Owners of in-ground pools want floor and walls cleaned while the filter pump runs, without electricity in the water and without steering anything. We need a suction-side automatic pool cleaner: a head on the pool's suction hose that travels by itself and sends dirt to the filter.

We supply the finished head to a large pool-equipment manufacturer, which sells it under its own label and reopens the price every year. Its customers change worn parts themselves at the poolside. The head must sink upright, free itself from walls and steps, and leave liners and tiles unmarked. It lives in chlorinated or salted water up to 35 °C and lies in the sun between uses.

The maker is a plastics firm with presses of many sizes, extrusion and blowing lines, several welding methods, a toolroom and assembly cells. It buys in metal parts, rubber, foam, springs, bearings, fasteners and packaging.

| Target or limit | Value |
|---|---|
| Volume | 100,000 a year |
| Cost ex works, head without further hose | USD 18 |
| Water supply | 70 l/min, 0.12 bar across the head |
| Hose connection | standard 1.5 inch cleaner hose, 38.1 mm cuff |
| Dirt | sand, leaves, grit to 3 mm |
| Storage space, head without hose | 650 × 480 × 400 mm high |
| Dry mass | 2.0 kg at most |
| Pull on the hose, along the outlet | 60 N |
| Lift, wet, by its outermost part | 20 N |
| Depth | 3 m |
| Duty | 4 h a day, 200 days a year |
| Change of wearing parts | by hand, no tools |

# The design

**What the water gives**

1. **Power and forces.** 70 l/min is 1.17 l/s; at 12 kPa that is 14 W. If the whole drop stood under a foot with an 86 mm opening, it would hold with 5,800 mm² × 0.012 MPa = 70 N. The 60 N hose pull is therefore about the force that tears the foot off the floor, and every joint from hose to foot must carry it.

**Turning steady suction into steps**

2. **One pulsing diaphragm.** A turbine with gears and wheels could live on 14 W: even at 30% efficiency it has 4 W. But it puts blades in the path of leaves and shafts and gears in grit, and USD 18 leaves little for them. A hinged flap valve is cheaper, but its pivot wears in the same grit. I choose a soft tube with a flat waist. The chamber round it is joined to the hose suction, which pulls the waist open; fast flow then snaps it shut. Each stop of the water jolts the head forward. The 252 mm inner pipe alone holds 0.14 kg at about 2 m/s, or 0.3 N·s; stopped in some 10 ms, that is about 30 N. Beat and step are estimates to be tested.

3. **Waist and passages.** At rest the slit is 3 mm high at its middle. Its 92 mm perimeter can open to a 29 mm bore, so the inner pipe, at 25.6 mm, is the narrowest passage. There, 2.3 m/s costs 2.6 kPa of velocity head, out of 12. The ring gap that works the chamber keeps about 275 mm² in the hose spigot: π(17.3² − 14.4²), less three centring ribs.

4. **TPE diaphragm.** The lips are 2.4 mm thick and the folds 1.6 mm, round an inside radius of 2.2 mm. Drawn straight, a fold strains by 0.8/3.0 = 27%. At about six beats a second, 800 h a year is 17 million beats, so this is a wearing part.

**Leaning the pipe**

5. **40 degrees to the floor.** The pipe ends 428 mm from its foot. Upright, it would stand 448 mm high, over the 400 mm limit. At 15 degrees the 287 mm wheel that rolls the head off walls would cut into the floor. At 40 degrees the wheel's top is at 346 mm, its lowest point clears the floor by 125 mm, and 77% of the jolt acts along the floor.

6. **A free wheel leads.** Its rim reaches 350 mm ahead of the foot's centre, some 55 mm beyond the bumper's fin, so it meets a wall before the body does and rolls. It is PP with three spokes. Lifted at one spoke, 20 N × 40 mm on a section modulus of 29 mm³ (3.75 mm thick, square to its slope) gives 28 MPa where the stiffening web ends, against a yield near 30 MPa when cool.

**Staying on floor and wall**

7. **A wide soft disc round a small sole.** Every 0.1 kPa under a disc of 160 mm root radius adds 8 N of hold; under the sole's opening alone it adds 0.6 N. The disc is 430 mm across its fins, inside the 480 mm limit, and its sheet is 3.2 mm TPU, which follows curves and is soft on liners. It turns freely in a groove of the footpad.

8. **A footpad that wears in place of the body.** It is TPU, with seven channels 4 mm high. Together they open about 600 mm², more than the inner pipe's 513 mm², and pass 3 mm grit. The owner changes the pad when the channels are down to 3.2 mm and some 480 mm².

9. **An acetal foot flange.** It hooks into the hood on the side away from the hose and locks with two long tabs. Two keys take the floor's drag, so the tabs only hold.

**Letting the hose turn**

10. **A ball bearing under the hand nut.** At 60 N a plain flange of 26 mm radius would need about 0.2 × 60 × 0.026 = 0.3 N·m, and the hose would twist instead. Rolling needs roughly a tenth of that. Twenty-four 3.5 mm acetal balls carry 2.5 N each. A moulded cage and bought plastic balls suit the price and cannot rust. The cassette's lower end turns in a 10.5 mm sleeve with 0.3 mm radial gap; nut and sleeve share the hose's tilting moment.

**A body that floods and stands up**

11. **Welded ASA halves and hood.** ASA stands sun. Blow moulding could not form the posts and sockets inside; screws would add parts and time. Ultrasonic welding closes the halves' 3 mm walls on stepped seams with 0.4 mm ridges. The price is that the body cannot be reopened.

12. **Trim.** Two 316 stainless slugs, 19 × 34 mm and 76 g each, sit low; closed-cell foam sits high in the back and upper handle. The head should weigh about 170 g under water, an estimate to be tested.

**Making**

- ASA, injection moulded: shells, hood, outer pipe, hand nut.
- PP, injection moulded: chamber, chamber nose, inner pipe, deflector wheel.
- Acetal, injection moulded: foot flange, retaining ring, compression ring, cage rings, thrust washer.
- TPU, injection moulded: bumper, footpad, disc. TPE: diaphragm.
- LDPE: moulded cuff; hose blown in a corrugator. The hose is designed here for its first 150 mm.
- Floats: moulded foam. Weights: cold-headed wire, tumbled. Both are bought in to drawing.
- Catalogue parts: acetal balls and one EPDM O-ring, 51 × 1.5 mm.
- At 60 s a shot, one cavity makes 100,000 pieces in about 1,700 h, so single-cavity tools are enough for the large pieces.

**Assembly**

1. Lay weights and floats in the right shell, close with the left and weld.
2. Weld on the hood.
3. Stretch the footpad over the flange; hook and press both into the hood.
4. Hook in the bumper and lay its collar over the neck.
5. Close the cage round the balls and weld its pegs. Slide bearing and nut onto the outer pipe; snap on the thrust washer.
6. Put the retaining ring on the diaphragm and push in the inner pipe.
7. Put the O-ring on the chamber, snap on its nose and feed in the diaphragm and pipe. Add the compression ring and screw on the outer pipe.
8. Screw the cassette into the neck.
9. Stretch on the disc and snap on the deflector. Weld the cuff to the hose and push it on.

There are no cables. For service, the nut comes off by hand, the cassette lifts out and unscrews, and pad and disc pull off.

**Check against the brief**

- Volume: met for moulding, if the cycle time above holds; assembly time is to be tested.
- USD 18: not costed; material, press time, bought parts and labour must be added up. The diaphragm drive, screwless body and plastic bearing serve it.
- 70 l/min at 0.12 bar: to be tested, with a worn pad too.
- Hose: met. The spigot grows from 37.1 to 39.1 mm, so a 38.1 mm cuff grips about halfway.
- Dirt: to be tested. The pad's channels pass 3 mm grit down to their 3.2 mm wear limit, but grit must also get past the disc, and leaves through the waist.
- Space: met, 565 × 430 × 346 mm within 650 × 480 × 400 mm.
- Mass: to be tested. The design mass of 1.75 kg is the low end of an estimate; a sum piece by piece must show 2.0 kg is kept.
- 60 N pull: to be tested. Even at 2.5 N a ball, the flat ASA races on pipe and nut see about 70 MPa, close to denting: each needs a groove or an acetal ring. The cuff's grip and the pad's soft lips are the other doubts, to be calculated before release.
- 20 N lift: to be tested. The spoke has little margin, so its web must reach further out, and the wheel's snap bead has a ramp so that it can be pulled off; its hold against 20 N × 0.14 m = 2.8 N·m is still to be worked out.
- 3 m depth: to be tested, for the foam's lasting volume.
- Duty: to be tested. The diaphragm's folds come first, then acetal in strongly chlorinated water, where flange, rings and balls may need another plastic.
- Tool-free service: to be tested. No joint to a wearing part needs a tool by its layout, but the hand forces are unproven.
- Sinking upright, coming off walls and steps, unmarked surfaces, 35 °C water, sun and salt: to be tested.

One more trade-off: nothing steers the head, so coverage depends on hose length and chance. It stays open until pool trials show which length cleans floor and walls.

design.py (build123d, millimetres) builds the pieces and their assembly, and ends with product, the parts list, where each made piece names the folder of its shop programs. Its other words: bodies: what moves as one, the first standing still; joins: how the copies of a body hold; joints: a tree, each at 0 in the pose drawn; order: each copy with the way it comes from, and how far; show: about six seconds of the product at work; limbs: a latch, tab or flap that bends as part of its piece; yearly: how many are made in a year; spec: the ratings, loads, sizes and flows of such a product. Part 1 of 2:

FILE: design.py
import math
from bisect import bisect
from functools import cache
from itertools import accumulate

from build123d import *


# The pipe leans toward +x. s runs up along it, t square to it toward the upper handle, w to the side.
LEAN, AXIS_Z = 40, 20
COS, SIN = math.cos(math.radians(LEAN)), math.sin(math.radians(LEAN))
SIDE = Plane((0, 0, AXIS_Z), x_dir=(COS, 0, SIN), z_dir=(0, -1, 0))  # x, y, z are s, t, w
PIPE = Plane((0, 0, AXIS_Z), x_dir=(-SIN, 0, COS), z_dir=(COS, 0, SIN))  # x, y, z are t, w, s
WALL, DRAFT = 3, 0.7
TAPER = math.tan(math.radians(DRAFT))
ON_BASE = (Align.CENTER, Align.CENTER, Align.MIN)

# Body shell. Rows: s, t of the belly, t of the back, half width, fall of the flanks, depth of the rounding at belly and back.
SHELL_ROWS = [
    (-30, -40, 39, 32, 0.44, 14, 17),
    (-20, -42, 49, 33, 0.44, 14, 17),
    (0, -46, 62, 34.5, 0.44, 14, 16),
    (40, -58, 76, 37, 0.42, 14, 14),
    (85, -78, 85.5, 35.5, 0.34, 14, 13),
    (130, -94, 92.5, 33.3, 0.28, 14, 12),
    (180, -99, 98, 32.4, 0.255, 14, 11),
    (215, -98.5, 100.5, 32.4, 0.245, 15, 11),
    (243, -93, 101.5, 32.4, 0.24, 22, 11),
    (250, -90, 101, 32.4, 0.235, 26, 12),
    (262, -83, 92.5, 32.5, 0.22, 34, 18),
    (275, -72, 78, 32.8, 0.17, 44, 29),
    (286, -59, 62, 33.2, 0.1, 48, 40),
    (294, -48, 49, 33.5, 0.04, 46, 46),
    (299, -41, 41, 33.6, 0, 41, 41),
]
FLANK_ROUND = 18  # the flanks are hyperbolas, rounded over this height beside the pipe
TUBE_R, TUBE_BORE, TUBE_S = 31.5, 29, (100, 280)
# Handle openings: s, t of the edge on the centre seam, and s, t of the rim where it runs out on the flank.
UPPER_WINDOW = [
    (133, 29, 113, 19), (131, 39, 110, 34), (136, 52, 118, 55), (150, 66, 139, 72), (172, 78, 166, 84), (198, 84.5, 196, 91),
    (222, 86.5, 222, 93), (232, 86, 238, 93), (237, 82, 247, 88), (245, 66, 258, 70), (252, 46, 268, 45), (255, 31, 274, 22),
    (251, 25, 269, 13), (235, 24, 245, 11), (195, 24, 195, 11), (155, 24, 148, 11), (139, 25, 124, 12),
]
LOWER_WINDOW = [
    (132, -28, 111, -22), (137, -24, 124, -12), (155, -24, 150, -11), (195, -24, 195, -11), (232, -24, 240, -11), (247, -25, 264, -13),
    (252, -30, 272, -23), (248, -45, 267, -45), (233, -63, 248, -69), (211, -75.5, 217, -84), (191, -79, 192, -87), (180, -76, 174, -84),
    (166, -64, 152, -71), (148, -47, 127, -52), (134, -34, 110, -36),
]
RUN_OUT = 0.2  # slope at which a rim leaves the flank
BUMPER_SEAM = [(120, -91), (151, -92.5), (185, -93.5), (213, -92.5), (244, -85), (265, -70), (280, -49), (290, -24), (294.5, 0), (295.5, 25), (294, 60)]  # s, t
HOOD_CREST, HOOD_ARC = (78, 48.8), 1500  # the seam to the hood is an arc: x, z of its crest, and its radius
NECK_R, NECK_S = 32.2, (284, 319)
VENTS = [(255, 9, 4.6), (263, 8, 4.2), (270.5, 7, 3.8)]  # s, length, width
# The body is welded by ultrasound. Outside the step the rims close on each other, which gives the finished size; only the ridge on the lip melts, and fills the gap over the lip.
# Profiles: how far outward from the inside of the wall, and height. The ridges are drawn as moulded, in the piece that they melt into
SEAM_LIP = [(0.25, 0.2), (1.35, 0.2), (1.3, -1.4), (1.1, -1.4), (0.8, -1.8), (0.5, -1.4), (0.3, -1.4)]
SEAM_STEP = [(-0.6, -0.5), (1.5, -0.5), (1.45, 1.5), (-0.55, 1.5)]
NECK_LUG, NECK_SEAM = (34.3, 316, 2.4), (31.6, 297, 314)  # lugs keep the weld and its flash outside the thread: t, s of their end, w; t and s of the lip on them
POSTS = [(60, 54), (106, 58), (271, 55), (261, -55)]  # s, t of the posts that locate the halves
POST_R, POST_WALL, POST_ENTRY, LEAD_IN = 3.5, 1.4, 4, 0.5
WEIGHTS, WEIGHT_D, WEIGHT_L, WEIGHT_CHAMFER = [(16, 40.5), (112, -40.5)], 19, 34, 1
# With the weights low and the floats high, the cleaner weighs about 170 g under water, and that bears inside the footpad
FLOAT_OUTLINE, FLOAT_W = [(34, 33), (121, 33), (122, 58), (126, 76), (85, 72), (36, 62)], 23
HANDLE_FLOAT_OUTLINE, HANDLE_FLOAT_W = [(263, 33), (289, 33), (288, 46), (276, 64), (262, 78), (253, 76), (259, 52)], 24
FLOAT_SQUEEZE, WEIGHT_PLAY, WEIGHT_CRUSH = 0.5, 0.2, 0.05  # a weight has play at its ends, and crushes three ribs in each half
RIB = 1.4

# Foot hood. Plan: x, y of the rim, and x, y where the dome meets the shell.
HOOD_PLAN = [
    (-81, 0, -50, 0), (-76, 24, -47.5, 11), (-60, 45, -39, 19.5), (-35, 61, -22, 26.5), (-5, 71, 1, 33), (20, 73.5, 24, 37.5), (45, 68, 47, 37),
    (80, 53, 80, 31), (115, 38, 115, 24.5), (148, 23, 147, 18), (175, 13.5, 173, 10.5), (190, 8.5, 186, 5.5), (195, 0, 190, 0),
]
HOOD_RIM = [(-90, 28), (20, 28), (100, 30), (150, 35), (200, 43)]  # x, z
HOOD_FLAT = (16, 72.8)  # x and y of a small flat on each side of the rim, where a gate is cut off flush
HOOD_TAIL = 151  # s of its end wall
TAIL_CORNER = (181, 5.5, 42)  # x, y and angle of the bevels that lead the tail into the bumper
TAIL_SLOT = (174.9, 6, 7)  # x, length, width of the slot for the bumper's tongue
PLINTH_H, PLINTH_X = (2.8, 0.5), (-45, 175)  # the shell stands on a plinth: its height at nose and tail, and their x
DRAINS, DRAIN_H, DRAIN_Y = [(-44, -34), (-24, -11)], 2.4, 9  # slots in the plinth: x from, x to; their height, and the y at which they begin
DECK_EDGE = 31.6  # y of the edges on which the foot flange locks
DECK_OPENING = [(-42.5, 6), (-40.5, 12.5), (-34, 18.5), (-33, 15), (-25, 17.5), (-24, 22), (0, 27.5), (18, DECK_EDGE), (48, DECK_EDGE), (62, 26), (76, 17), (83, 5)]
DECK_TONGUES, DECK_TONGUE = [(-31, -26), (58, 100), (124, 160)], [(0, -0.5), (-0.75, 2), (-1.8, 2), (-1.9, -0.5)]  # x from, x to, and profile of the tongues that locate the shell
DECK_RIDGES, DECK_RIDGE = [(-32, -26), (-8, 164)], [(2.1, -0.3), (1.5, 0.3), (0.9, -0.3)]  # the same of the ridges that melt into the shell's rim
SOCKET_R, SOCKET_END, LIP_Z, LIP_X = (43, 44.8), 17, 31, -39.9  # the socket ends short of the locking tabs, so that a finger reaches them

# Bumper: rows as for the shell, outside and inside, and the edge of its fin (s, t).
COLLAR_TOP, COLLAR_SQUEEZE = 323, 0.1  # tightened by hand, the nut sinks this far into the soft collar, whose friction keeps it tight
BUMPER_ROWS = [
    (HOOD_TAIL + 0.3, -100.3, 54, 32.9, 0.26, 13, 46),
    (180, -100.8, 54, 32.9, 0.255, 13, 46),
    (215, -99, 54, 32.9, 0.245, 14, 46),
    (245, -94, 54, 33.2, 0.235, 23, 46),
    (265, -83.5, 54, 33.6, 0.21, 36, 46),
    (283, -66, 53, 34.6, 0.13, 47, 46),
    (294, -54, 50, 35.7, 0.06, 48, 47),
    (301, -47.5, 46, 36, 0.03, 46, 45),
    (312, -39.5, 40, 35.3, 0.01, 39.5, 40),
    (COLLAR_TOP + COLLAR_SQUEEZE, -33.8, 33.8, 33.8, 0, 33.8, 33.8),
]
BUMPER_ROOM = [
    (215, -90.5, 52, 30.7, 0.245, 13, 44),
    (245, -89.5, 52, 31, 0.235, 21, 44),
    (265, -80.5, 52, 31.5, 0.21, 33, 44),
    (283, -63, 50.5, 32.6, 0.13, 44, 44),
    (294, -51, 47.5, 33.5, 0.06, 45, 44.5),
    (301, -44.5, 43.5, 33.4, 0.03, 43, 42.5),
    (312, -36.7, 37.5, 32.9, 0.01, 36.7, 37.5),
    (NECK_S[1], -33.3, 33.8, 32.45, 0, 33.3, 33.8),
]
FIN_EDGE, FIN_ROOT, FIN_W, FIN_BLEND = [(172, -99), (192, -104), (218, -105.5), (250, -100), (286, -86), (319, -66.5), (345, -46.5)], -35.5, 4.6, 2.5  # the spokes pass 4 mm over its tip
TONGUE = (143, -96.5, -93.2, 6)  # s of its tip, t from, t to, width

# Finned disc
FINS, SHEET = 36, 3.2
ROOT_R, TONGUE_R, TONGUE_W = 160, 195, 8
CONE_R, HUB_R, EYE_R, WEB_Z = 87, 63, 47.2, (7, 9)
FIN_BACK = [(160, 2.5), (186, 12.5), (210.5, 25.5)]  # r, z
FIN_NOSE = [(214.3, 24.7), (214.5, 20.5)]
FIN_BOW = [(205, 8.5), (TONGUE_R - 0.6, 0.5)]
FIN_T = (3.2, 2.2)
HOLE_D, HUB_HOLE_D, HUB_HOLE_R = 5.5, 10, 80.5
ROW_HOLES, SLIT_HOLES = (90, 114, 138), (96, 120)
SLIT = 1  # the hairline slits are as wide as the mould's thinnest blade
DISC_TURN = 5

# Footpad and foot flange
PAD_R, PAD_BORE, PAD_TOP, PAD_EDGE = 53, 43, 23, 49
PAD_SHOULDER = (15.5, 50.8)  # z at which the side begins to slope in, and r at the top
GROOVE_R, GROOVE_Z = 46.5, (6.5, 10.3)
PAD_EARS = (10, 28, 62)  # x from, x to, y
CHANNELS, CHANNEL_W, CHANNEL_H, REAR_CHANNEL_W = (72, 115, 158, 202, 245, 288), 15, 4, 52
PLATE_R, PLATE_Z, PLATE_EDGE = 48, (16, 18.5), 44.5
PAD_LIPS, PAD_LIP = (55, 135, 225, 305), (34, 1.3)  # where the lips lie that are stretched over the plate; their length and depth
THROAT_PLAN, THROAT_R, THROAT_S, THROAT_WALL = (3.5, 39.5), 26.8, 32.5, 2  # x and r of its plan, r of its arch, s of its end wall
MOUTH_R, MOUTH_TOP = 23.5, 41  # bore and upper end of the sleeve in which the cassette's nose turns
MOUTH_SPLIT = Plane(PIPE.offset((THROAT_S - THROAT_WALL + MOUTH_TOP) / 2).origin, x_dir=(-0.05, 0, 1), z_dir=(1, 0, 0.05))  # where the mould's halves meet in it
TAB_X, TAB_W, TAB_T, BARB, CATCH_PLAY = 25, 10, 1.9, 1.1, 0.25
PILOT_ARC, PILOT_H = (70, 166), 4  # degrees from and to, and height of the two ribs that centre the flange in the hood
KEY_W, KEY_R, KEY_PLAY = 4, 45.6, 0.15  # a key on each rib lies in a notch of the hood's socket, and takes the floor's drag

# Cassette, as r and s. Both threads are right-handed.
NUT_THREAD, CASSETTE_THREAD = (60, 4, 1.25, 297, 4), (48, 3, 0.8, 180, 4)  # diameter, pitch, depth, s of the first turn, turns
THREAD_PLAY, THREAD_FLANK = 0.2, 30
INLET, OUTLET = 22, 172
DIAPHRAGM_BORE = 15.5
# Its outside and its bore: s, half width, half height, and half the angle of the arc at each fold. At the waist the lips are 2.4 thick, and the folds 1.6 round a radius of 2.2
DIAPHRAGM_ROWS = [(43, 17.9, 17.9, 45), (55, 19, 16, 55), (75, 21, 11.8, 72), (100, 22.9, 6.6, 85), (118, 23.4, 4.1, 88.5), (126, 23.4, 3.9, 89), (133, 23, 6, 86), (143, 20.6, 12.5, 70), (153, 17.9, 17.9, 45)]
DIAPHRAGM_ROOM = [(43, 15.5, 15.5, 45), (55, 16.7, 13.6, 56), (75, 19, 9.4, 75), (100, 21.2, 4.2, 89), (118, 21.8, 1.7, 93.5), (126, 21.8, 1.5, 94), (133, 21.3, 3.6, 91), (143, 18.6, 10.1, 73), (153, 15.5, 15.5, 45)]
WAIST, LIP_SWING = 126, [-1.4, 10]  # degrees by which each lip turns: from shut to a nearly round bore
DIAPHRAGM_RIBS, DIAPHRAGM_RIB = (2.6, 7.8, 13), 2.4
SEAL_R = 21.45  # the three sealing ribs are squeezed by 13 to 15% in the nose
RING_S, RING_R = (163, 168), (17.8, 19.5)
NOSE_S, NOSE_R, JOINT_S, BARREL_TOP, LEDGE = 29, 23.2, (84, 101), 196, 174.5
SOCKET_BORE = (26.9, 27.25)  # r in the nose at the O-ring, and at the windows, which the ring passes untouched
O_RING, O_GROOVE = (51, 1.5), (25.75, 85.6, 87.7)  # bore and cord; r, s from and s to of its groove: 23% squeeze, 73% fill
BARB_S, BARBS, BARB_W = 95, (-10.5, -3.5, 3.5, 10.5), 3.4
INNER_R, INNER_S = 15.5, (156, 408)
INNER_TOP_R, INNER_WAIST = 14.4, 340  # the pipe tapers up to this s, so that the ring gap which works the diaphragm keeps about 280 mm2 in the spigot
GUIDES, GUIDE_S, GUIDE_PLAY = 3, (384, 398, 412), 0.3  # ribs in the spigot that centre it: s where they begin, reach their height, and end
INNER_BARBS, INNER_RIBS, RIB_L, RIB_H = (159.5, 168), (180.5, 186, 191.5, 197), 2.6, 0.7  # the barbs hold the diaphragm, the ribs hang on the compression ring
TOOTH_S = (INNER_RIBS[1] + RIB_L + 0.2, INNER_RIBS[2])
PIPE_END, PIPE_TIP, PIPE_R, JOURNAL_R = 177, 428, 21.5, 23.2
RACE_S, NUT_TOP, BEAD_S, SPIGOT_S = 291.5, 345, 383, 388
CUFF_BORE, SPIGOT_TAPER, CUFF_GRIP = 38.1, 1 / 20, 0.08  # 1.5 inch pool cleaner hose: its cuff grips about halfway down the taper
BALLS, BALL_D, BALL_R, CAGE_T = 24, 3.5, 26, 1.3  # the bearing's balls
PEG_D, PEG_L = 1.5, 1.2  # each peg of the cage melts into the narrow end of its hole, a shear joint, and is drawn as moulded
PEG_MOUTH, PEG_HOLE_D = (1.8, 0.4), 1.1  # diameter and depth of the mouth that leads the peg in and takes the melt
WASHER_S, WASHER_SPLIT = (345.6, 348.2), 1.6  # the washer springs open like a circlip to pass the stop
NUT_R = 33.3
FLUTES, FLUTE_R, FLUTE_S, FLUTE_FLOOR = 9, 15, 336, 30.7  # finger hollows: radius, s of their centre, r of their floor
RING_FINGERS, RING_SLOT = 8, 8  # the slots between the fingers pass as much water as the ring gap

# Wheel deflector
SPOKES, DEFLECTOR_TURN, HUB_FINGERS = 3, 54, 12
HUB_S = (WASHER_S[1] + 0.4, BEAD_S - 0.3)
FINGER_ROOT, HUB_LAND = 368, (22.9, 367.5, 373.5)  # s where the slots end; r and s of the bead on the pipe that steadies the hub there
RIM_AT, RIM_SECTION, RIM_SLOPE = (139, 333), (10.8, 4.4), 38
RIM_FLUTE, HUB_BLEND = (6, 0.7), 3  # radius and depth of the flute round the rim; radius between hub and spokes
SPOKE_ARCH = [(24, 362), (45, 360), (80, 351.5), (112, 340), (137, 330.8)]  # r, s of its middle
SPOKE_PLAN = [(35, 18), (60, 11.5), (90, 7.5), (116, 6.3), (129, 10), (135, 21)]  # r, half width
SPOKE_T, WEB_T, SPOKE_HUB_R = 4, 3.5, 30.5
SCALLOPS = [(26, 349.5), (43, 349.2), (56, 347.3), (68, 345.2), (80, 343.2), (91, 341.7), (104, 341.5)]

# Hose: the first 150 mm of the first 1 m section, straight as it is moulded
CUFF_S, HOSE_S, CUFF_STEP = (405, 431), 419, 417
HOSE_R, HOSE_WALL, HOSE_PITCH, HOSE_WAVES = 22, 0.9, 4.75, 29
HOSE_ARCS = (1.7, 0.68)  # radius of crest and root: a 38 mm bore, and waves deep enough to bear the suction


def between(rows, s):
    """The row at s, on curves that pass through the given rows and never overshoot them."""
    k = min(max(bisect([r[0] for r in rows], s) - 1, 0), len(rows) - 2)
    rate = lambda i, j: (rows[i + 1][j] - rows[i][j]) / (rows[i + 1][0] - rows[i][0])

    def slope(i, j):
        p, q = rate(max(i - 1, 0), j), rate(min(i, len(rows) - 2), j)
        return 2 * p * q / (p + q) if p * q > 0 else 0

    a, b = rows[k], rows[k + 1]
    h = b[0] - a[0]
    u = (s - a[0]) / h
    return [(1 + 2 * u) * (1 - u) ** 2 * a[j] + u * (1 - u) ** 2 * h * slope(k, j) + u * u * (3 - 2 * u) * b[j] + u * u * (u - 1) * h * slope(k + 1, j) for j in range(len(a))]


def row_at(rows, s, wall=0):
    """The row of the skin at s, or of the room that lies a wall inside it."""
    _, belly, back, half, fall, low, high = between(rows, s)
    before, after = between(rows, s - 2), between(rows, s + 2)
    below, above = (wall * math.hypot(1, (after[j] - before[j]) / 4) for j in (1, 2))
    return belly + below, back - above, half - wall, fall, low - below, high - above


def width(row, t):
    """How far the flank stands from the centre seam at the height t."""
    belly, back, half, fall, low, high = row
    into = max(0, 1 - (back - t) / high, 1 - (t - belly) / low)
    return (half - fall * (math.hypot(t, FLANK_ROUND) - FLANK_ROUND)) * math.sqrt(max(1 - into * into, 0))


def flank(s, t, wall=0):
    return width(row_at(SHELL_ROWS, s, wall), t)


def sections(rows, count, wall=0, both=False):
    """Sections at even steps along the outline: on one side of the centre seam, or on both."""
    fine = [rows[0][0] + (rows[-1][0] - rows[0][0]) * k / 400 for k in range(401)]
    outline = [between(rows, s)[:3] for s in fine]
    run = [0, *accumulate(math.hypot(b[0] - a[0], max(abs(b[1] - a[1]), abs(b[2] - a[2]))) for a, b in zip(outline, outline[1:]))]
    faces = []
    for k in range(count):
        s = between(list(zip(run, fine)), run[-1] * k / (count - 1))[1]
        row = row_at(rows, s, wall)
        heights = [row[0] + (row[1] - row[0]) * (1 - math.cos(math.pi * i / 22)) / 2 for i in range(23)]
        points = [Vector(s, t, width(row, t) if 0 < i < 22 else 0) for i, t in enumerate(heights)]
        if both:
            points += [Vector(p.X, p.Y, -p.Z) for p in points[-2:0:-1]]
            edges = [Edge.make_spline(points[22:] + points[:22], periodic=True, parameters=list(range(45)))]
        else:
            ways = [Vector(0, TAPER, 1) * points[1].Z, Vector(0, TAPER, -1) * points[-2].Z]
            edges = [Edge.make_spline(points, ways, parameters=list(range(23)), scale=False), Edge.make_line(points[-1], points[0])]
        faces.append(Face(Wire(edges)))
    return faces


def shifted(points, by, closed=False):
    """A line of points moved to its left."""
    n, out = len(points), []
    for k, (x, y) in enumerate(points):
        a, b = (points[k - 1], points[(k + 1) % n]) if closed else (points[max(k - 1, 0)], points[min(k + 1, n - 1)])
        legs = (Vector(x - a[0], y - a[1]), Vector(b[0] - x, b[1] - y))
        way = sum((v.normalized() for v in legs if v.length), Vector()).normalized()
        out.append((x - way.Y * by, y + way.X * by))
    return out


def blend(foot, rim, base, height, slope, fullness, top):
    """A solid whose side rises from the closed line foot, rolls over to the closed line rim at the given height and slope, and then runs straight up to top."""
    knots = [0, *accumulate(math.dist(a, b) ** 0.5 for a, b in zip(rim, rim[1:] + rim[:1]))]
    lines = [Edge.make_spline([Vector(*p) for p in line], periodic=True, parameters=knots) for line in (foot, rim)]
    steps = [a + (b - a) * k / 3 for a, b in zip(knots, knots[1:]) for k in range(3)]
    arcs = []
    for step in steps:
        a, b = (Vector(line.geom_adaptor().Value(step)) for line in lines)
        run, way, rise = (b - a).length, (b - a).normalized(), height(b.X, b.Y) - base
        start, end, lean = a + Vector(0, 0, base), b + Vector(0, 0, base + rise), 3 * TAPER * rise
        knee = start + way * lean + Vector(0, 0, rise - slope(b.X, b.Y, way, rise / run) * (run - lean))
        arc = Edge.make_bezier(start, knee, end, weights=[1, fullness, 1])
        arcs.append([arc @ (k / 8) for k in range(9)] + [end + (arc % 1) * (arc.length / 8)])
    rings = [list(ring) for ring in zip(*arcs)]
    rings.append([Vector(p.X, p.Y, top) for p in rings[-1]])
    wires = [Wire([Edge.make_spline(ring, periodic=True, parameters=steps + knots[-1:])]) for ring in rings]
    sides = [*Shell.make_loft(wires[:-1]).faces(), *Shell.make_loft(wires[-2:], ruled=True).faces()]
    return Solid(Shell([*sides, Face(wires[0]), Face(wires[-1])])).fix()


def section(*points):
    """Half a section through a round piece, as r and height, to be revolved about z. A third number rounds that corner."""
    face = Face(Wire.make_polygon([(r, 0, z) for r, z, *_ in points]))
    for r, z, radius in (p for p in points if len(p) == 3):
        face = face.fillet_2d(radius, [face.vertices().sort_by_distance((r, 0, z))[0]])
    return face


def ridge(line, profile):
    """A ridge along a line of points. Its profile is given as distances to the left of the line and above it."""
    plan = [(p.X, p.Y) for p in line]
    edges = [[(x, y, p.Z + up) for (x, y), p in zip(shifted(plan, left), line)] for left, up in profile]
    return Solid.make_loft([Wire.make_polygon(corners) for corners in zip(*edges)])


def block(x, y, z):
    """A box between the given limits."""
    return Solid.make_box(x[1] - x[0], y[1] - y[0], z[1] - z[0], Plane((x[0], y[0], z[0])))


def wall_along_x(x, y, z, thick, taper=TAPER):
    """A rib along x that is thick at z[0] and thins with its draft toward z[1]."""
    less = taper * abs(z[1] - z[0])
    outline = lambda k, d: Wire.make_polygon([(x[0] + d, y - thick / 2 + d, z[k]), (x[1] - d, y - thick / 2 + d, z[k]), (x[1] - d, y + thick / 2 - d, z[k]), (x[0] + d, y + thick / 2 - d, z[k])])
    return Solid.make_loft([outline(0, 0), outline(1, less)], ruled=True)


def sleeve(inner, outer, tip, root, taper=TAPER, pin=False):
    """A ring that has these radii at its tip and thickens with its draft toward its root. The lead-in is in its bore, or outside on a pin."""
    more = taper * (root - tip)
    end = [(inner, tip), (outer - LEAD_IN, tip), (outer, tip + LEAD_IN)] if pin else [(inner, tip + LEAD_IN), (inner + LEAD_IN, tip), (outer, tip)]
    return Solid.revolve(section(*end, (outer + more, root), (inner - more, root)), 360, Axis.Z)


def rod(r, s0, s1):
    """A half-round bar along the pipe, in the frame of the shell."""
    return Solid.make_cylinder(r, s1 - s0, Plane((s0, 0, 0), x_dir=(0, 1, 0), z_dir=(1, 0, 0)), 180)


def thread(sizes, groove=False):
    """The ridge of an inside thread, or the groove of its outside thread, drawn up on the flank that bears. Both end on the mould's parting."""
    d, pitch, depth, s, turns = sizes
    slope = math.tan(math.radians(THREAD_FLANK))
    play = THREAD_PLAY if groove else 0
    crest, root = d / 2 - depth - play, d / 2 + 0.3
    land = pitch / 2 - depth * slope + play
    base = land + 2 * (root - crest) * slope
    profile = section((crest, -land / 2), (root, -base / 2), (root, base / 2), (crest, land / 2))
    turn = Solid.sweep(profile, Wire([Edge.make_helix(pitch, pitch, d / 2)]), is_frenet=True)
    return [turn.translate((0, 0, s + play * 0.9 + k * pitch)) for k in (range(-2, turns + 1) if groove else range(turns))]


def window(stations, wall=0):
    """What a handle opening takes out of the skin, or out of the room."""
    foot, rim = shifted([p[:2] for p in stations], wall, True), shifted([p[2:] for p in stations], wall / 4, True)
    height = lambda s, t: flank(s, t, wall)
    slope = lambda s, t, way, chord: height(s + way.X / 2, t + way.Y / 2) - height(s - way.X / 2, t - way.Y / 2) + RUN_OUT * (2 if wall else 1)
    return blend(foot, rim, -1, height, slope, 0.62, 45)


def deck_z(x, y=0):
    """Height of the seam between hood and shell."""
    return HOOD_CREST[1] - HOOD_ARC + math.sqrt((HOOD_ARC + TAPER * abs(y)) ** 2 - (x - HOOD_CREST[0]) ** 2)


def under_deck(drop=0):
    """All that lies under the seam between hood and shell."""
    x, z = HOOD_CREST[0], HOOD_CREST[1] - drop
    centre = Axis((x, 0, z - HOOD_ARC), (0, 1, 0))
    outline = Face(Wire.make_polygon([(x, 0, z), (x, -150, z + 150 * TAPER), (x, -150, z - 250), (x, 150, z - 250), (x, 150, z + 150 * TAPER)]))
    return Solid.revolve(outline.rotate(centre, -15), 30, centre)


def under_rim(lift=0):
    """All that lies under the rim of the hood."""
    line = [Vector(x, -150, z + lift) for x, z in HOOD_RIM]
    corners = [line[-1], line[-1] + (60, 0, 0), Vector(260, -150, -40), Vector(-150, -150, -40), line[0] - (60, 0, 0), line[0]]
    return Solid.extrude(Face(Wire([Edge.make_spline(line), *Wire.make_polygon(corners, close=False).edges()])), (0, 300, 0))


def behind_seam(by=0, draft=TAPER):
    """All that lies on the bumper's side of its seam, on one side of the body; by moves the seam into the shell."""
    wires = []
    for w in (0, 48):
        line = [Vector(s, t, w) for s, t in shifted(BUMPER_SEAM, by + w * draft)]
        corners = [line[-1], (380, line[-1].Y, w), (380, -130, w), (line[0].X, -130, w), line[0]]
        wires.append(Wire([Edge.make_spline(line), *Wire.make_polygon(corners, close=False).edges()]))
    return Solid.make_loft(wires, ruled=True)


@cache
def shell_form(wall=0):
    """One side of the body as a solid: its skin, or the room that lies a wall inside it."""
    with BuildPart() as form:
        loft(sections(SHELL_ROWS, 46, wall))
        add([window(UPPER_WINDOW, wall), window(LOWER_WINDOW, wall)], mode=Mode.SUBTRACT)
        add(behind_seam(wall), mode=Mode.SUBTRACT)
        add(rod(TUBE_BORE if wall else TUBE_R, *TUBE_S))
        add(rod(NUT_THREAD[0] / 2, NECK_S[0] - 2, NECK_S[1] + 0.5) if wall else rod(NECK_R, *NECK_S))
        if not wall:
            t, end, high = NECK_LUG
            add(wall_along_x((NECK_S[0] + 1, end), 0, (0, high), 2 * t))
    return form.part


@cache
def shell_underside():
    """What the hood takes off the shell."""
    return SIDE.to_local_coords(under_deck())


def vent_plugs():
    """The air vents on the seam of the upper handle."""
    plugs = []
    for s, length, across in VENTS:
        back, fall = row_at(SHELL_ROWS, s)[1], (row_at(SHELL_ROWS, s + 1)[1] - row_at(SHELL_ROWS, s - 1)[1]) / 2
        face = Plane((s, back, 0), x_dir=(1, fall, 0), z_dir=(-fall, 1, 0)).offset(-5)
        plugs.append(Solid.extrude(Face(Wire([Edge.make_ellipse(length / 2, across / 2, face)])), face.z_dir * 8))
    return plugs


def post(pins):
    """A hollow post: the pin of one half enters the socket of the other."""
    inner = POST_R - POST_WALL if pins else POST_R + 0.15
    return sleeve(inner, inner + POST_WALL, -POST_ENTRY if pins else 0, 30, pin=pins)


@cache
def weight_socket():
    """Takes half of a weight. Three ribs lead it in and grip it, and their feet are its floor."""
    r, floor = WEIGHT_D / 2, WEIGHT_L / 2 + WEIGHT_PLAY
    with BuildPart(mode=Mode.PRIVATE) as rib:
        with BuildSketch(Plane.XZ):
            Polygon((0, 34), (0, floor), (r - WEIGHT_CRUSH, floor), (r - WEIGHT_CRUSH, 5), (r + 0.7, 1.5), (r + 0.7, 34), align=None)
        extrude(amount=RIB, both=True)
        add(wall_along_x((-1, r + 2), 0, (34, 0), RIB + 0.5), mode=Mode.INTERSECT)
    with BuildPart() as socket:
        add(sleeve(r + 0.4, r + 0.4 + RIB, 0.5, 34))
        with PolarLocations(0, 3, 30):
            add(rib.part)
    return socket.part


@cache
def seam_lines():
    """The inside edge of the wall along each stretch of the centre seam, with the wall on its left. The vents and the foot stay open."""
    room = (shell_form(WALL) - shell_underside() - vent_plugs()).faces().sort_by(Axis.Z)[0]
    t, s0, s1 = NECK_SEAM
    lines = [[Vector(s0, t), Vector(s1, t)], [Vector(s1, -t), Vector(s0, -t)]]
    for edge in room.edges().filter_by(lambda e: e.length > 24 and (e @ 0.5).X < NECK_S[0] and SIDE.from_local_coords(e @ 0.5).Z > HOOD_CREST[1] + 1):
        count, inward = round(edge.length / 3), room.is_inside(edge @ 0.5 + (edge % 0.5).rotate(Axis.Z, 90))
        lines.append([edge @ (k / count) for k in range(1, count)][::-1 if inward else 1])
    return lines


@cache
def shell_room(pins):
    """The room in a shell half, less its posts, ribs, sockets and half of the neck's thread."""
    turns = [turn.moved(Plane.YZ.location) for turn in thread(NUT_THREAD)]
    with BuildPart() as room:
        add(shell_form(WALL))
        add(turns if pins else [turn.mirror(Plane.XY) for turn in turns], mode=Mode.SUBTRACT)
        with Locations(*POSTS):
            add(post(pins), mode=Mode.SUBTRACT)
        with Locations(*WEIGHTS):
            add(weight_socket(), mode=Mode.SUBTRACT)
        add(wall_along_x((POSTS[0][0] + 9, POSTS[1][0] - 9), POSTS[0][1], (32, FLOAT_W / 2 - FLOAT_SQUEEZE), RIB + 0.3), mode=Mode.SUBTRACT)  # bears on the float
        (s0, t), (s1, _) = HANDLE_FLOAT_OUTLINE[:2]
        add(wall_along_x((s0 + 7, s1 - 4), t - 0.9, (32, 2), RIB + 0.6), mode=Mode.SUBTRACT)  # keeps the handle float from turning on its post
        add(wall_along_x((s0 + 7, s1 - 4), t + 9, (32, HANDLE_FLOAT_W / 2 - FLOAT_SQUEEZE), RIB + 0.3), mode=Mode.SUBTRACT)  # bears on it
    return room.part


def post_tips():
    return [(post(True) & block((-9, 9), (-9, 9), (-9, 0))).translate((s, t, 0)) for s, t in POSTS]


@cache
def seam_lips():
    """The lips of the left half, each with the ridge that melts."""
    return [ridge(line, SEAM_LIP) for line in seam_lines()]


@cache
def seam_steps():
    """The steps of the right half that take the lips; each runs on 0.5 mm past its lip."""
    further = lambda a, b: a + (a - b).normalized() * 0.5
    return [ridge([further(*line[:2]), *line[1:-1], further(*line[:-3:-1])], SEAM_STEP) for line in seam_lines()]


@cache
def make_left_shell():
    with BuildPart() as shell:
        add(shell_form())
        add(shell_room(True), mode=Mode.SUBTRACT)
        add(shell_underside(), mode=Mode.SUBTRACT)
        add(vent_plugs(), mode=Mode.SUBTRACT)
        add(post_tips() + seam_lips())
    return shell.part


@cache
def make_right_shell():
    with BuildPart() as shell:
        add(shell_form())
        add(shell_room(False), mode=Mode.SUBTRACT)
        add(shell_underside(), mode=Mode.SUBTRACT)
        add(vent_plugs() + seam_steps(), mode=Mode.SUBTRACT)
        mirror(about=Plane.XY, mode=Mode.REPLACE)
    return shell.part


def dome_z(x, y):
    """Height at which the hood's dome meets the plinth."""
    (x0, x1), (nose, tail) = PLINTH_X, PLINTH_H
    return deck_z(x, y) - nose + (nose - tail) * (x - x0) / (x1 - x0)


def rim_line(x0, x1, side):
    """The inside edge of the shell's rim on the deck, with the wall on its left."""
    count, line = max(round((x1 - x0) / 6), 3), []
    for x in (x0 + (x1 - x0) * k / count for k in range(count + 1)):
        at = SIDE.to_local_coords(Vector(x, 0, deck_z(x, DECK_EDGE)))
        y = flank(at.X, at.Y, WALL)
        line.append(Vector(x, side * y, deck_z(x, y)))
    return line[::side]


def plinth():
    """The step on the hood that has the shell's outline, before the deck is cut."""
    sole = SIDE.from_local_coords((shell_form() - shell_underside()).faces().filter_by(GeomType.CONE).sort_by(SortBy.AREA)[-1])
    with BuildPart() as step:
        add(Solid.extrude(sole.translate((0, 0, -PLINTH_H[0] - 0.6)), (0, 0, 20)))
        mirror(about=Plane.XZ)
    return step.part


@cache
def hood_form(wall=0):
    """The hood as a solid, or the room that lies a wall inside it."""
    plan = HOOD_PLAN + [(x, -y, u, -v) for x, y, u, v in HOOD_PLAN[-2:0:-1]]
    foot, rim = shifted([p[:2] for p in plan], -wall, True), shifted([p[2:] for p in plan], -wall * 0.6, True)
    with BuildPart() as form:
        add(blend(foot, rim, HOOD_RIM[0][1] - 2 - wall / 2, lambda x, y: dome_z(x, y) - wall * 0.8, lambda x, y, way, chord: 0.3 * chord, 0.8, 60))
        if not wall:
            add(plinth())
        add(under_deck(wall), mode=Mode.INTERSECT)
        split(bisect_by=PIPE.offset(HOOD_TAIL - wall), keep=Keep.BOTTOM)
        x, y, angle = TAIL_CORNER
        for side in (1, -1):
            bevel = Plane((x, side * y, HOOD_RIM[-1][1]), z_dir=Vector(1, 0, 3 * TAPER).rotate(Axis.Z, side * angle))
            split(bisect_by=bevel.offset(-wall), keep=Keep.BOTTOM)
    return form.part


def lip_window():
    """The shaft through the deck that ends on the lip for the foot flange's hook."""
    return wall_along_x((-SOCKET_R[0] - 0.2, LIP_X + 1), 0, (50, LIP_Z), 13.5, 2 * TAPER)


@cache
def make_hood():
    with BuildPart(mode=Mode.PRIVATE) as socket:  # the foot flange bears on its lower edge
        add(sleeve(*SOCKET_R, PLATE_Z[1], 50, 1.5 * TAPER))
        split(bisect_by=Plane((SOCKET_END, 0, PLATE_Z[1]), z_dir=(1, 0, -TAPER)), keep=Keep.BOTTOM)
        add(block((-SOCKET_R[0] - 0.5, LIP_X), (-6, 6), (LIP_Z - WALL, LIP_Z)))
        with BuildSketch(Plane.XZ.shift_origin((0, 0, PLATE_Z[1]))):  # the notches for the flange's keys
            half = [(KEY_W / 2 + KEY_PLAY + LEAD_IN, 0), (KEY_W / 2 + KEY_PLAY, LEAD_IN), (KEY_W / 2 + KEY_PLAY - 0.05, PILOT_H + 0.5)]
            Polygon(*half, *[(-x, z) for x, z in half[::-1]], align=None)
        extrude(amount=KEY_R + 1, both=True, mode=Mode.SUBTRACT)
    with BuildPart(mode=Mode.PRIVATE) as room:
        add(hood_form(WALL))
        add(socket.part, mode=Mode.SUBTRACT)
    with BuildPart() as hood:
        add(hood_form())
        add(under_rim(), mode=Mode.SUBTRACT)
        Box(400, 2 * HOOD_FLAT[1], 60, align=ON_BASE, mode=Mode.INTERSECT)
        add(room.part, mode=Mode.SUBTRACT)
        add(socket.part & under_rim(1))
        with BuildSketch(Plane.XY.offset(LIP_Z + 4)):
            Polygon(*[(x, -y) for x, y in DECK_OPENING], *DECK_OPENING[::-1], align=None)
        extrude(amount=20, mode=Mode.SUBTRACT)
        add(lip_window(), mode=Mode.SUBTRACT)
        with Locations((TAIL_SLOT[0], 0, 30)):
            Box(*TAIL_SLOT[1:], 25, align=ON_BASE, mode=Mode.SUBTRACT)
        for side in (1, -1):
            add([block(x, sorted((side * DRAIN_Y, side * 40)), (deck_z(sum(x) / 2) - DRAIN_H, 55)) for x in DRAINS], mode=Mode.SUBTRACT)
            add([ridge(rim_line(*x, side), DECK_TONGUE) for x in DECK_TONGUES] + [ridge(rim_line(*x, side), DECK_RIDGE) for x in DECK_RIDGES])
    return hood.part


@cache
def bumper_room():
    with BuildPart() as room:
        loft(sections(BUMPER_ROOM, 20, both=True))
    return room.part


@cache
def make_bumper():
    with BuildPart(mode=Mode.PRIVATE) as fin:
        with BuildSketch() as blade:
            with BuildLine():
                Spline(*FIN_EDGE)
                Polyline(FIN_EDGE[-1], (FIN_EDGE[-1][0], FIN_ROOT), (280, FIN_ROOT), (FIN_EDGE[0][0], -80), FIN_EDGE[0])
            make_face()
            fillet(blade.vertices().sort_by(Axis.X)[-2:], 3.5)
        extrude(amount=FIN_W / 2, both=True)
        fillet(fin.edges().filter_by(Plane.XY), 1.8)
    with BuildPart(mode=Mode.PRIVATE) as side:
        add(behind_seam(-0.1, -TAPER))
        mirror(about=Plane.XY)
    with BuildPart() as bumper:
        loft(sections(BUMPER_ROWS, 30, both=True))
        add(fin.part)
        fillet(bumper.edges(Select.NEW), FIN_BLEND)
        add(side.part, mode=Mode.INTERSECT)
        add(bumper_room(), mode=Mode.SUBTRACT)
        with BuildSketch(Plane.YZ.offset(NECK_S[1] - 1)):
            Circle(NUT_THREAD[0] / 2 + 0.3)
        extrude(amount=6, taper=DRAFT, mode=Mode.SUBTRACT)
        tip, t0, t1, across = TONGUE
        with BuildSketch():
            Polygon((tip, t0 + 1.6), (tip + 4, t0), (HOOD_TAIL + 3, t0), (HOOD_TAIL + 3, t1), (tip, t1), align=None)
        extrude(amount=across / 2, both=True, taper=DRAFT)
    return bumper.part


def foam_block(outline, across, posts):
    with BuildPart() as foam:
        with BuildSketch() as plan:
            Polygon(*outline, align=None)
            fillet(plan.vertices(), 3)
            with Locations(*posts):
                Circle(POST_R + POST_WALL + 0.4, mode=Mode.SUBTRACT)
        extrude(amount=across / 2, both=True, taper=2)
    return foam.part


@cache
def make_float():
    return foam_block(FLOAT_OUTLINE, FLOAT_W, POSTS[:2])


@cache
def make_handle_float():
    return foam_block(HANDLE_FLOAT_OUTLINE, HANDLE_FLOAT_W, POSTS[2:3])


@cache
def make_weight():  # trims the head to sink foot first
    with BuildPart() as weight:
        Cylinder(WEIGHT_D / 2, WEIGHT_L)
        chamfer(weight.edges().filter_by(GeomType.CIRCLE), WEIGHT_CHAMFER)
    return weight.part


@cache
def make_disc():
    pitch = 360 / FINS
    with BuildPart(mode=Mode.PRIVATE) as fin:
        with BuildSketch(Plane.XZ):
            with BuildLine():
                ThreePointArc(*FIN_BACK)
                ThreePointArc(FIN_BACK[-1], *FIN_NOSE)
                ThreePointArc(FIN_NOSE[-1], *FIN_BOW)
                Polyline(FIN_BOW[-1], (FIN_BACK[0][0], FIN_BOW[-1][1]), FIN_BACK[0])
            make_face()
        extrude(amount=FIN_T[0], both=True)
        with BuildSketch(Plane.YZ):
            Polygon((-FIN_T[0] / 2, 0), (FIN_T[0] / 2, 0), (FIN_T[1] / 2, 27), (-FIN_T[1] / 2, 27), align=None)
        extrude(amount=220, mode=Mode.INTERSECT)
    with BuildPart() as disc:
        low, high = WEB_Z
        revolve(section((EYE_R, low), (HUB_R, low), (CONE_R - 1, 0), (200, 0), (200, SHEET), (CONE_R, SHEET), (HUB_R + 1, high + 0.8), (HUB_R - 0.7, high + 0.8), (HUB_R - 1.5, high), (EYE_R, high)), Axis.Z)
        with BuildSketch() as star:
            tongue = [Vector(ROOT_R, 0).rotate(Axis.Z, -pitch / 2), Vector(TONGUE_R, -TONGUE_W / 2), Vector(TONGUE_R, TONGUE_W / 2)]
            Polygon(*[p.rotate(Axis.Z, k * pitch) for k in range(FINS) for p in tongue], align=None)
            fillet(star.vertices(), 2.6)
            with PolarLocations(HUB_HOLE_R, 6):
                Circle(HUB_HOLE_D / 2, mode=Mode.SUBTRACT)
            for r in ROW_HOLES:
                with PolarLocations(r, 6, 30):
                    Circle(HOLE_D / 2, mode=Mode.SUBTRACT)
            with Locations(*[(-r, 0) for r in ROW_HOLES[1:]]):
                Circle(HOLE_D / 2, mode=Mode.SUBTRACT)
            for r in SLIT_HOLES:
                with PolarLocations(r, 12, 15):
                    Circle(HOLE_D / 2, mode=Mode.SUBTRACT)
            with PolarLocations(SLIT_HOLES[1], 12, 15):
                Rectangle(50, SLIT, align=(Align.MIN, Align.CENTER), mode=Mode.SUBTRACT)
        extrude(amount=12, mode=Mode.INTERSECT)
        with PolarLocations(0, FINS):
            add(fin.part)
    return disc.part


@cache
def pad_seat():
    """The room in the footpad for the plate of the foot flange, less the lips that are stretched over it."""
    (z0, z1), (length, depth) = PLATE_Z, PAD_LIP
    with BuildPart(mode=Mode.PRIVATE) as lip:
        revolve(section((PLATE_R + 2, z1), (PLATE_R - depth, z1), (PLATE_R - depth + 0.1, z1 + 1.5), (PLATE_R + 0.5, PAD_TOP - 0.5), (PLATE_R + 2, PAD_TOP - 0.5)), Axis.Z, math.degrees(length / PLATE_R))
    with BuildPart() as seat:
        revolve(section((0, z0), (PLATE_R, z0), (PLATE_R + 0.2, PAD_TOP + 1), (0, PAD_TOP + 1)), Axis.Z)
        split(bisect_by=Plane((PLATE_EDGE + 0.1, 0, z0), z_dir=(1, 0, -TAPER)), keep=Keep.BOTTOM)
        add([lip.part.rotate(Axis.Z, angle - math.degrees(length / PLATE_R) / 2) for angle in PAD_LIPS], mode=Mode.SUBTRACT)
    return seat.part


def pad_windows():
    """The two windows in the front of the footpad's groove."""
    windows = []
    for side in (1, -1):
        outline = lambda y, less: Wire.make_polygon([(x, side * y, z) for x, z in ((-50, GROOVE_Z[0] + less), (-30 - less, GROOVE_Z[0] + less), (-30 - less, GROOVE_Z[1] - less), (-50, GROOVE_Z[1] - less))])
        windows.append(Solid.make_loft([outline(2, 0.7), outline(42, 0.1)], ruled=True))
    return windows


@cache
def make_footpad():
    low, high = GROOVE_Z
    with BuildPart() as pad:
        revolve(section((0, 0), (PAD_R - 2.5, 0), (PAD_R - 0.1, low - 2), (PAD_R, low), (PAD_R, high), (PAD_R - 0.1, PAD_SHOULDER[0]), (PAD_SHOULDER[1], PAD_TOP), (0, PAD_TOP)), Axis.Z)
        with BuildSketch(Plane.XY.offset(low)):  # the corner treads at the straight edge
            Polygon((30, -42), (PAD_EDGE - 9, -44), (PAD_EDGE + 1, -36), (PAD_EDGE + 1, 36), (PAD_EDGE - 9, 44), (30, 42), align=None)
        extrude(amount=-low, taper=8)
        x0, x1, y = PAD_EARS
        with BuildSketch(Plane.XY.offset(high)), Locations(((x0 + x1) / 2, 0)):
            RectangleRounded(x1 - x0, 2 * y, 1)
        extrude(amount=PAD_TOP - high, taper=DRAFT)
        with BuildSketch(Plane.XY.offset(PAD_TOP)), Locations(*[((x0 + x1) / 2, side * (y - 7)) for side in (1, -1)]):
            RectangleRounded(x1 - x0 - 7, 7, 1.5)
        extrude(amount=high + 4 - PAD_TOP, taper=2, mode=Mode.SUBTRACT)
        for lean in (TAPER, -TAPER):
            split(bisect_by=Plane((PAD_EDGE, 0, low + 2), z_dir=(1, 0, lean)), keep=Keep.BOTTOM)
        revolve(section((GROOVE_R, low), (70, low - 1), (70, high + 1), (GROOVE_R, high)), Axis.Z, mode=Mode.SUBTRACT)
        revolve(section((0, 0), (PAD_BORE + 0.4, 0), (PAD_BORE, PLATE_Z[0]), (0, PLATE_Z[0])), Axis.Z, mode=Mode.SUBTRACT)
        add(pad_seat(), mode=Mode.SUBTRACT)
        for angle, across in [(0, REAR_CHANNEL_W)] + [(a, CHANNEL_W) for a in CHANNELS]:
            with BuildSketch(Plane.YZ.rotated((0, 0, angle)).offset(25)):
                Trapezoid(across + 3, CHANNEL_H, 68, align=(Align.CENTER, Align.MIN))
            extrude(amount=40, mode=Mode.SUBTRACT)
        add(pad_windows(), mode=Mode.SUBTRACT)
    return pad.part


def throat(wall=0):
    """The cowl over the inlet as a solid, or the room that lies a wall inside it."""
    r, (x, plan) = THROAT_R - wall, THROAT_PLAN
    with BuildPart() as cowl:
        with BuildSketch(PIPE.offset(THROAT_S - wall)):
            with BuildLine():
                shoulder = Vector(r, 0).rotate(Axis.Z, 88)
                ThreePointArc((shoulder.X, -shoulder.Y), (r, 0), shoulder)
                Polyline(shoulder, (-40, r + 1.4), (-40, -r - 1.4), (shoulder.X, -shoulder.Y))
            make_face()
        extrude(amount=-80)
        with Locations((x, 0, PLATE_Z[0] - wall)):
            Cone(plan - wall, plan - wall - 1, 50, align=ON_BASE, mode=Mode.INTERSECT)
    return cowl.part

def hook(top, across):
    """A snap hook that stands on the plate: its face is x = 0, its barb points to +x and catches at top."""
    with BuildPart() as arm:
        with BuildSketch(Plane.XZ):
            Polygon((0.6, PLATE_Z[0]), (0.6, PLATE_Z[1]), (0, PLATE_Z[1] + 1.2), (0, top), (BARB, top), (BARB, top + 0.6), (-0.5, top + 4), (0.5 - TAB_T, top + 4), (-TAB_T, PLATE_Z[0]), align=None)
        extrude(amount=across / 2, both=True)
        add(wall_along_x((-5, 5), 0, (PLATE_Z[0], top + 5), across), mode=Mode.INTERSECT)
    return arm.part


# The hook at the front and the two locking tabs: where each stands, the height at which it catches, and its width.
TAB_Y = DECK_EDGE - 0.3
HOOKS = [(Location((LIP_X + 0.3, 0, 0), (0, 0, 180)), LIP_Z + CATCH_PLAY, TAB_W + 1)] + [(Location((TAB_X, side * TAB_Y, 0), (0, 0, side * 90)), deck_z(TAB_X + TAB_W / 2, TAB_Y + BARB) + CATCH_PLAY, TAB_W) for side in (1, -1)]


@cache
def make_foot_flange():
    z0, z1 = PLATE_Z
    with BuildPart(mode=Mode.PRIVATE) as key:
        with BuildSketch(Plane.XZ.offset(SOCKET_R[0] - 1)):
            half = [(KEY_W / 2, z1), (KEY_W / 2 - 0.05, z1 + PILOT_H - 1.2), (KEY_W / 2 - 0.7, z1 + PILOT_H - 0.2)]
            Polygon(*half, *[(-x, z) for x, z in half[::-1]], align=None)
        extrude(amount=KEY_R - SOCKET_R[0] + 1)
    with BuildPart() as flange:
        revolve(section((0, z0), (PLATE_R - 1.2, z0), (PLATE_R, z0 + 0.6), (PLATE_R, z1), (0, z1)), Axis.Z)
        split(bisect_by=Plane.YZ.offset(PLATE_EDGE), keep=Keep.BOTTOM)
        add(throat())
        add(throat(THROAT_WALL), mode=Mode.SUBTRACT)
        with BuildSketch(PIPE.offset(THROAT_S)):  # the sleeve: the cassette's lower bearing, and a long narrow gap against leaks
            Circle(MOUTH_R + THROAT_WALL)
        extrude(amount=MOUTH_TOP - THROAT_S)
        bore = [(0, THROAT_S - THROAT_WALL), (MOUTH_R, THROAT_S - THROAT_WALL), (MOUTH_R, MOUTH_TOP - 0.8), (MOUTH_R + 1, MOUTH_TOP), (0, MOUTH_TOP)]
        revolve(PIPE.location * section(*bore), Axis(PIPE.origin, PIPE.z_dir), mode=Mode.SUBTRACT)
        for side in (1, -1):  # its bore is relieved where one half would overhang the other in the mould
            corners = [MOUTH_SPLIT.origin + side * way for way in (Vector(), PIPE.z_dir * 7, MOUTH_SPLIT.x_dir * 10)]
            extrude(Face(Wire.make_polygon(corners)), MOUTH_R + 0.1, both=True, mode=Mode.SUBTRACT)
        add([hook(top, across).moved(place) for place, top, across in HOOKS])
        r = SOCKET_R[0] - 0.15
        pilot = Solid.revolve(section((r - 1.8, z1), (r, z1), (r - 0.06, z1 + PILOT_H - 1), (r - 0.7, z1 + PILOT_H), (r - 1.7, z1 + PILOT_H)), PILOT_ARC[1] - PILOT_ARC[0], Axis.Z)
        add([pilot.rotate(Axis.Z, angle) for angle in (PILOT_ARC[0], -PILOT_ARC[1])])
        with PolarLocations(0, 2):
            add(key.part)
    return flange.part


def oval(rows, s0, s1, more=0):
    """The flattened part of the diaphragm between s0 and s1. Each section is four tangent arcs: two folds and two lips."""
    count, wires = round((s1 - s0) / 5), []
    for k in range(count + 1):
        s, a, b, angle = between(rows, s0 + (s1 - s0) * k / count)
        a, b, crown = a + more, b + more, math.tan(math.radians(90 - angle) / 2)
        fold = (b - crown * a) / (1 - crown)
        x, y, _ = Vector(a - fold, 0) + Vector(fold, 0).rotate(Axis.Z, angle)
        points = [(u, v, s) for u, v in ((x, -y), (a, 0), (x, y), (0, b), (-x, y), (-a, 0), (-x, -y), (0, -b), (x, -y))]
        wires.append(Wire([Edge.make_three_point_arc(*points[i:i + 3]) for i in range(0, 8, 2)]))
    return Solid.make_loft(wires)


@cache
def make_diaphragm():
    first, last, bore = DIAPHRAGM_ROWS[0][0], DIAPHRAGM_ROWS[-1][0], DIAPHRAGM_BORE
    with BuildPart() as tube:
        add([oval(DIAPHRAGM_ROWS, first, WAIST), oval(DIAPHRAGM_ROWS, WAIST, last)])
        for x in DIAPHRAGM_RIBS:  # they keep the outlet open against the suction
            crown = math.sqrt(18.6**2 - x * x)
            for side in (1, -1):
                with BuildSketch(Plane.YZ.offset(side * x - DIAPHRAGM_RIB / 2)):
                    half = [(1, WAIST - 3), (crown * 0.62, WAIST + 1), (crown * 0.95, WAIST + 12), (crown, last + 1)]
                    Polygon(*half, *[(-y, s) for y, s in half[::-1]], align=None)
                extrude(amount=DIAPHRAGM_RIB)
        ribs = [p for s in (NOSE_S + 2, NOSE_S + 5.5, NOSE_S + 9) for p in ((19.2, s - 1), (SEAL_R, s), (SEAL_R, s + 0.8), (19.2, s + 1.8))]
        revolve(section((0, INLET), (19.4, INLET), (21.5, INLET + 1.5), (22.5, INLET + 4), (22.5, NOSE_S), (19.2, NOSE_S), *ribs, (18.4, first + 0.5), (0, first + 0.5)), Axis.Z)
        revolve(section((0, last - 0.5), (19, last - 0.5), (RING_R[1], last + 3), (RING_R[1], RING_S[0]), (RING_R[0], RING_S[0]), (RING_R[0], RING_S[1]), (RING_R[1], RING_S[1]), (RING_R[1] - 1, OUTLET), (0, OUTLET)), Axis.Z)
        add([oval(DIAPHRAGM_ROOM, first, WAIST), oval(DIAPHRAGM_ROOM, WAIST, last)], mode=Mode.SUBTRACT)
        revolve(section((0, INLET), (bore + 1.2, INLET), (bore + 0.5, INLET + 2), (bore + 0.2, first), (0, first)), Axis.Z, mode=Mode.SUBTRACT)
        revolve(section((0, last), (bore - 0.3, last), (bore - 0.1, OUTLET - 1), (bore + 0.6, OUTLET), (0, OUTLET)), Axis.Z, mode=Mode.SUBTRACT)
    return tube.part


@cache
def make_retaining_ring():
    (s0, s1), (r0, r1) = RING_S, RING_R
    middle = (s0 + s1) / 2
    with BuildPart() as ring:
        revolve(section((r0 + 0.4, s0), (r1, s0), (r1 + 0.1, middle), (r1, s1), (r0 + 0.4, s1), (r0, middle)), Axis.Z)
    return ring.part


@cache
def make_chamber_nose():
    (s0, s1), (seal, socket) = JOINT_S, SOCKET_BORE
    with BuildPart() as nose:
        with BuildSketch(Plane.XZ):
            with BuildLine():
                Polyline((25.7, 78), (25.8, s0), (seal - 0.02, s0), (seal + 0.03, s0 + 5.5), (socket, s0 + 7.5), (socket + 0.08, s1 - 1), (socket + 0.4, s1), (28.5, s1), (28.5, 77))
                Spline((28.5, 77), (NOSE_R, 49), tangents=[(0, -1), (0, -1)])
                Polyline((NOSE_R, 49), (NOSE_R, NOSE_S + 1), (22.5, NOSE_S), (20.6, NOSE_S), (20.9, 50))
                Spline((20.9, 50), (25.7, 78), tangents=[(0.02, 1), (0.02, 1)])
            make_face()
        revolve(axis=Axis.Z)
        add([block((x - BARB_W / 2 - 0.3, x + BARB_W / 2 + 0.3), (-30, 30), (BARB_S - 2.6, BARB_S + 1 + CATCH_PLAY)) for x in BARBS], mode=Mode.SUBTRACT)
    return nose.part


@cache
def make_chamber():
    bore, (s0, s1), (floor, g0, g1) = CASSETTE_THREAD[0] / 2, JOINT_S, O_GROOVE
    land, spigot = (r - 0.1 for r in SOCKET_BORE)
    with BuildPart(mode=Mode.PRIVATE) as barbs:  # they snap into the windows of the nose
        revolve(section((26, BARB_S - 2.2), (spigot - 0.05, BARB_S - 2.2), (spigot + 0.7, BARB_S + 0.4), (spigot + 0.7, BARB_S + 1), (26, BARB_S + 1)), Axis.Z)
        add(Compound([block((x - BARB_W / 2, x + BARB_W / 2), (-30, 30), JOINT_S) for x in BARBS]), mode=Mode.INTERSECT)
    with BuildPart() as barrel:
        groove = [(land, g0 - 0.03), (floor, g0), (floor, g1), (land, g1 + 0.03)]
        outside = [(land - 0.3, s0), (land, s0 + 0.6), *groove, (land, s0 + 6), (spigot, s0 + 8), (spigot + 0.08, s1 + 0.1), (27.7, s1 + 0.2), (26.6, LEDGE - 6), (26.6, BARREL_TOP)]
        inside = [(bore + 0.7, BARREL_TOP), (bore + 0.25, BARREL_TOP - 0.7), (bore - 0.1, LEDGE), (21, LEDGE), (21, LEDGE - 2.5), (23.95, LEDGE - 4.5), (floor - 1, s0)]
        revolve(section(*outside, *inside), Axis.Z)
        add(barbs.part)
        add(thread(CASSETTE_THREAD))  # shallow enough to strip off its core
    return barrel.part


@cache
def make_o_ring():
    bore, cord = O_RING
    with BuildPart() as ring:
        Torus((bore + cord) / 2, cord / 2)
    return ring.part


@cache
def make_inner_pipe():
    (s0, s1), r, top = INNER_S, INNER_R, INNER_TOP_R
    barb = [(r, 0), (r + RIB_H, RIB_L - 1), (r + RIB_H, RIB_L - 0.2), (r, RIB_L)]
    rib = [(r, 0), (r + RIB_H, 1), (r + RIB_H, 1.3), (r, RIB_L)]  # its ramp lets go of the ring once the outer pipe no longer backs the fingers
    ribs = [(x, s + ds) for places, shape in ((INNER_BARBS, barb), (INNER_RIBS, rib)) for s in places for x, ds in shape]
    with BuildPart() as pipe:
        revolve(section((r - 1.05, s0), (r - 0.4, s0), (r, s0 + 0.8), *ribs, (top, INNER_WAIST), (top, s1 - 0.8), (top - 0.4, s1), (top - 1, s1), (top - 1.62, INNER_WAIST)), Axis.Z)
    return pipe.part


@cache
def make_compression_ring():
    s0, s1 = TOOTH_S
    with BuildPart() as ring:
        revolve(section((18.7, LEDGE), (23, LEDGE), (23, PIPE_END), (20.3, PIPE_END), (20.1, s1 - 0.5), (19.4, s1), (INNER_R, s1), (INNER_R, s0), (16.4, s0 - 2), (18.5, s0 - 2.6)), Axis.Z)
        with BuildSketch(Plane.XY.offset(LEDGE)), PolarLocations(17.3, RING_FINGERS):  # water passes between the fingers
            Rectangle(6.2, RING_SLOT)
        extrude(amount=20, taper=-DRAFT, mode=Mode.SUBTRACT)
    return ring.part


def spigot_r(s):
    """The hose spigot: 37.1 across at its tip, 39.1 at its shoulder."""
    return (CUFF_BORE + CUFF_GRIP - SPIGOT_TAPER * (s - CUFF_S[0] - 1)) / 2


@cache
def make_outer_pipe():
    crest, r, j = CASSETTE_THREAD[0] / 2 - THREAD_PLAY, PIPE_R, JOURNAL_R
    with BuildPart(mode=Mode.PRIVATE) as guide:
        (start, full, end), reach = GUIDE_S, INNER_TOP_R + GUIDE_PLAY
        with BuildSketch(Plane.XZ):
            Polygon((18.5, start), (reach + 0.1, full), (reach, end - 2), (17.2, end), (18.5, end), align=None)
        extrude(amount=RIB, both=True)
        add(wall_along_x((10, 20), 0, (end, start), RIB + 0.4), mode=Mode.INTERSECT)
    with BuildPart() as pipe:
        flare = [(crest - 1, PIPE_END), (crest, PIPE_END + 1), (crest, BARREL_TOP - 0.5), (23, BARREL_TOP + 1), (r + 0.4, 225), (r, 255)]
        race = [(r, RACE_S - 12), (22.2, RACE_S - 3.6), (28.4, RACE_S - 2.6), (28.4, RACE_S - 0.15), (j, RACE_S + 0.15), (j, RACE_S + 7), (r, RACE_S + 9)]  # coned, to draw
        stop = [(r, NUT_TOP - 8), (j, NUT_TOP - 6), (j, NUT_TOP - 0.1), (22.3, NUT_TOP + 0.1), (22.3, WASHER_S[1]), (j, WASHER_S[1] + 0.1), (j, WASHER_S[1] + 1.4, 2), (r, WASHER_S[1] + 6, 18)]
        crown, s0, s1 = HUB_LAND
        land = [(r, s0 - 4, 14), (crown, s0, 6), (crown, s1, 6), (r, s1 + 3.5, 8)]
        bead = [(r, BEAD_S - 0.4), (22.6, BEAD_S + 1.15, 1.2), (22.6, BEAD_S + 2, 1.5), (21.4, BEAD_S + 4.2, 1), (20.6, SPIGOT_S - 0.4)]
        spigot = [(spigot_r(SPIGOT_S), SPIGOT_S), (spigot_r(PIPE_TIP - 0.6), PIPE_TIP - 0.6), (spigot_r(PIPE_TIP) - 0.4, PIPE_TIP)]
        bore = [(17.42, PIPE_TIP), (17.25, end - 2), (17.75, SPIGOT_S + 2), (18.35, BEAD_S), (20.1, TOOTH_S[1] - 0.5), (21.5, PIPE_END)]
        revolve(section(*flare, *race, *stop, *land, *bead, *spigot, *bore), Axis.Z)
        with PolarLocations(0, GUIDES):
            add(guide.part)
        add(thread(CASSETTE_THREAD, groove=True), mode=Mode.SUBTRACT)
    return pipe.part


@cache
def make_hand_nut():
    crest, foot, bore = NUT_THREAD[0] / 2 - THREAD_PLAY, RACE_S + BALL_D, JOURNAL_R + 0.2
    with BuildPart() as nut:
        with BuildSketch(Plane.XZ):
            with BuildLine():
                Polyline((31, NUT_TOP), (28.9, NUT_TOP), (28.65, COLLAR_TOP + 2), (26.6, COLLAR_TOP - 2), (26.3, foot + 3), (bore, foot + 3), (bore, foot + 0.4), (bore + 0.4, foot),
                         (crest - 1.6, foot), (crest, foot + 1.6), (crest, COLLAR_TOP), (NUT_R, COLLAR_TOP))
                ThreePointArc((NUT_R, COLLAR_TOP), (32.7, COLLAR_TOP + 12), (31, NUT_TOP))
            make_face()
        revolve(axis=Axis.Z)
        with PolarLocations(0, FLUTES):  # ribs that guide the pipe and carry the washer
            add(wall_along_x((bore - 0.5, 29.6), 0, (foot + 2, NUT_TOP), 2.6))
        add(thread(NUT_THREAD, groove=True), mode=Mode.SUBTRACT)
        revolve(section((0, foot), (bore, foot), (bore, foot + 3), (bore + 0.55, NUT_TOP), (0, NUT_TOP)), Axis.Z, mode=Mode.SUBTRACT)
        with BuildPart(mode=Mode.PRIVATE) as hollow:  # a finger hollow
            with BuildSketch(Plane.XZ):
                with BuildLine():
                    RadiusArc((0, 0), (FLUTE_R, FLUTE_R), -FLUTE_R)
                    Polyline((FLUTE_R, FLUTE_R), (FLUTE_R + 0.5, FLUTE_R + 12), (0, FLUTE_R + 12), (0, 0))
                make_face()
            revolve(axis=Axis.Z)
        with Locations((0, 0, FLUTE_S - FLUTE_R)), PolarLocations(FLUTE_FLOOR + FLUTE_R, FLUTES):
            add(hollow.part, mode=Mode.SUBTRACT)
    return nut.part
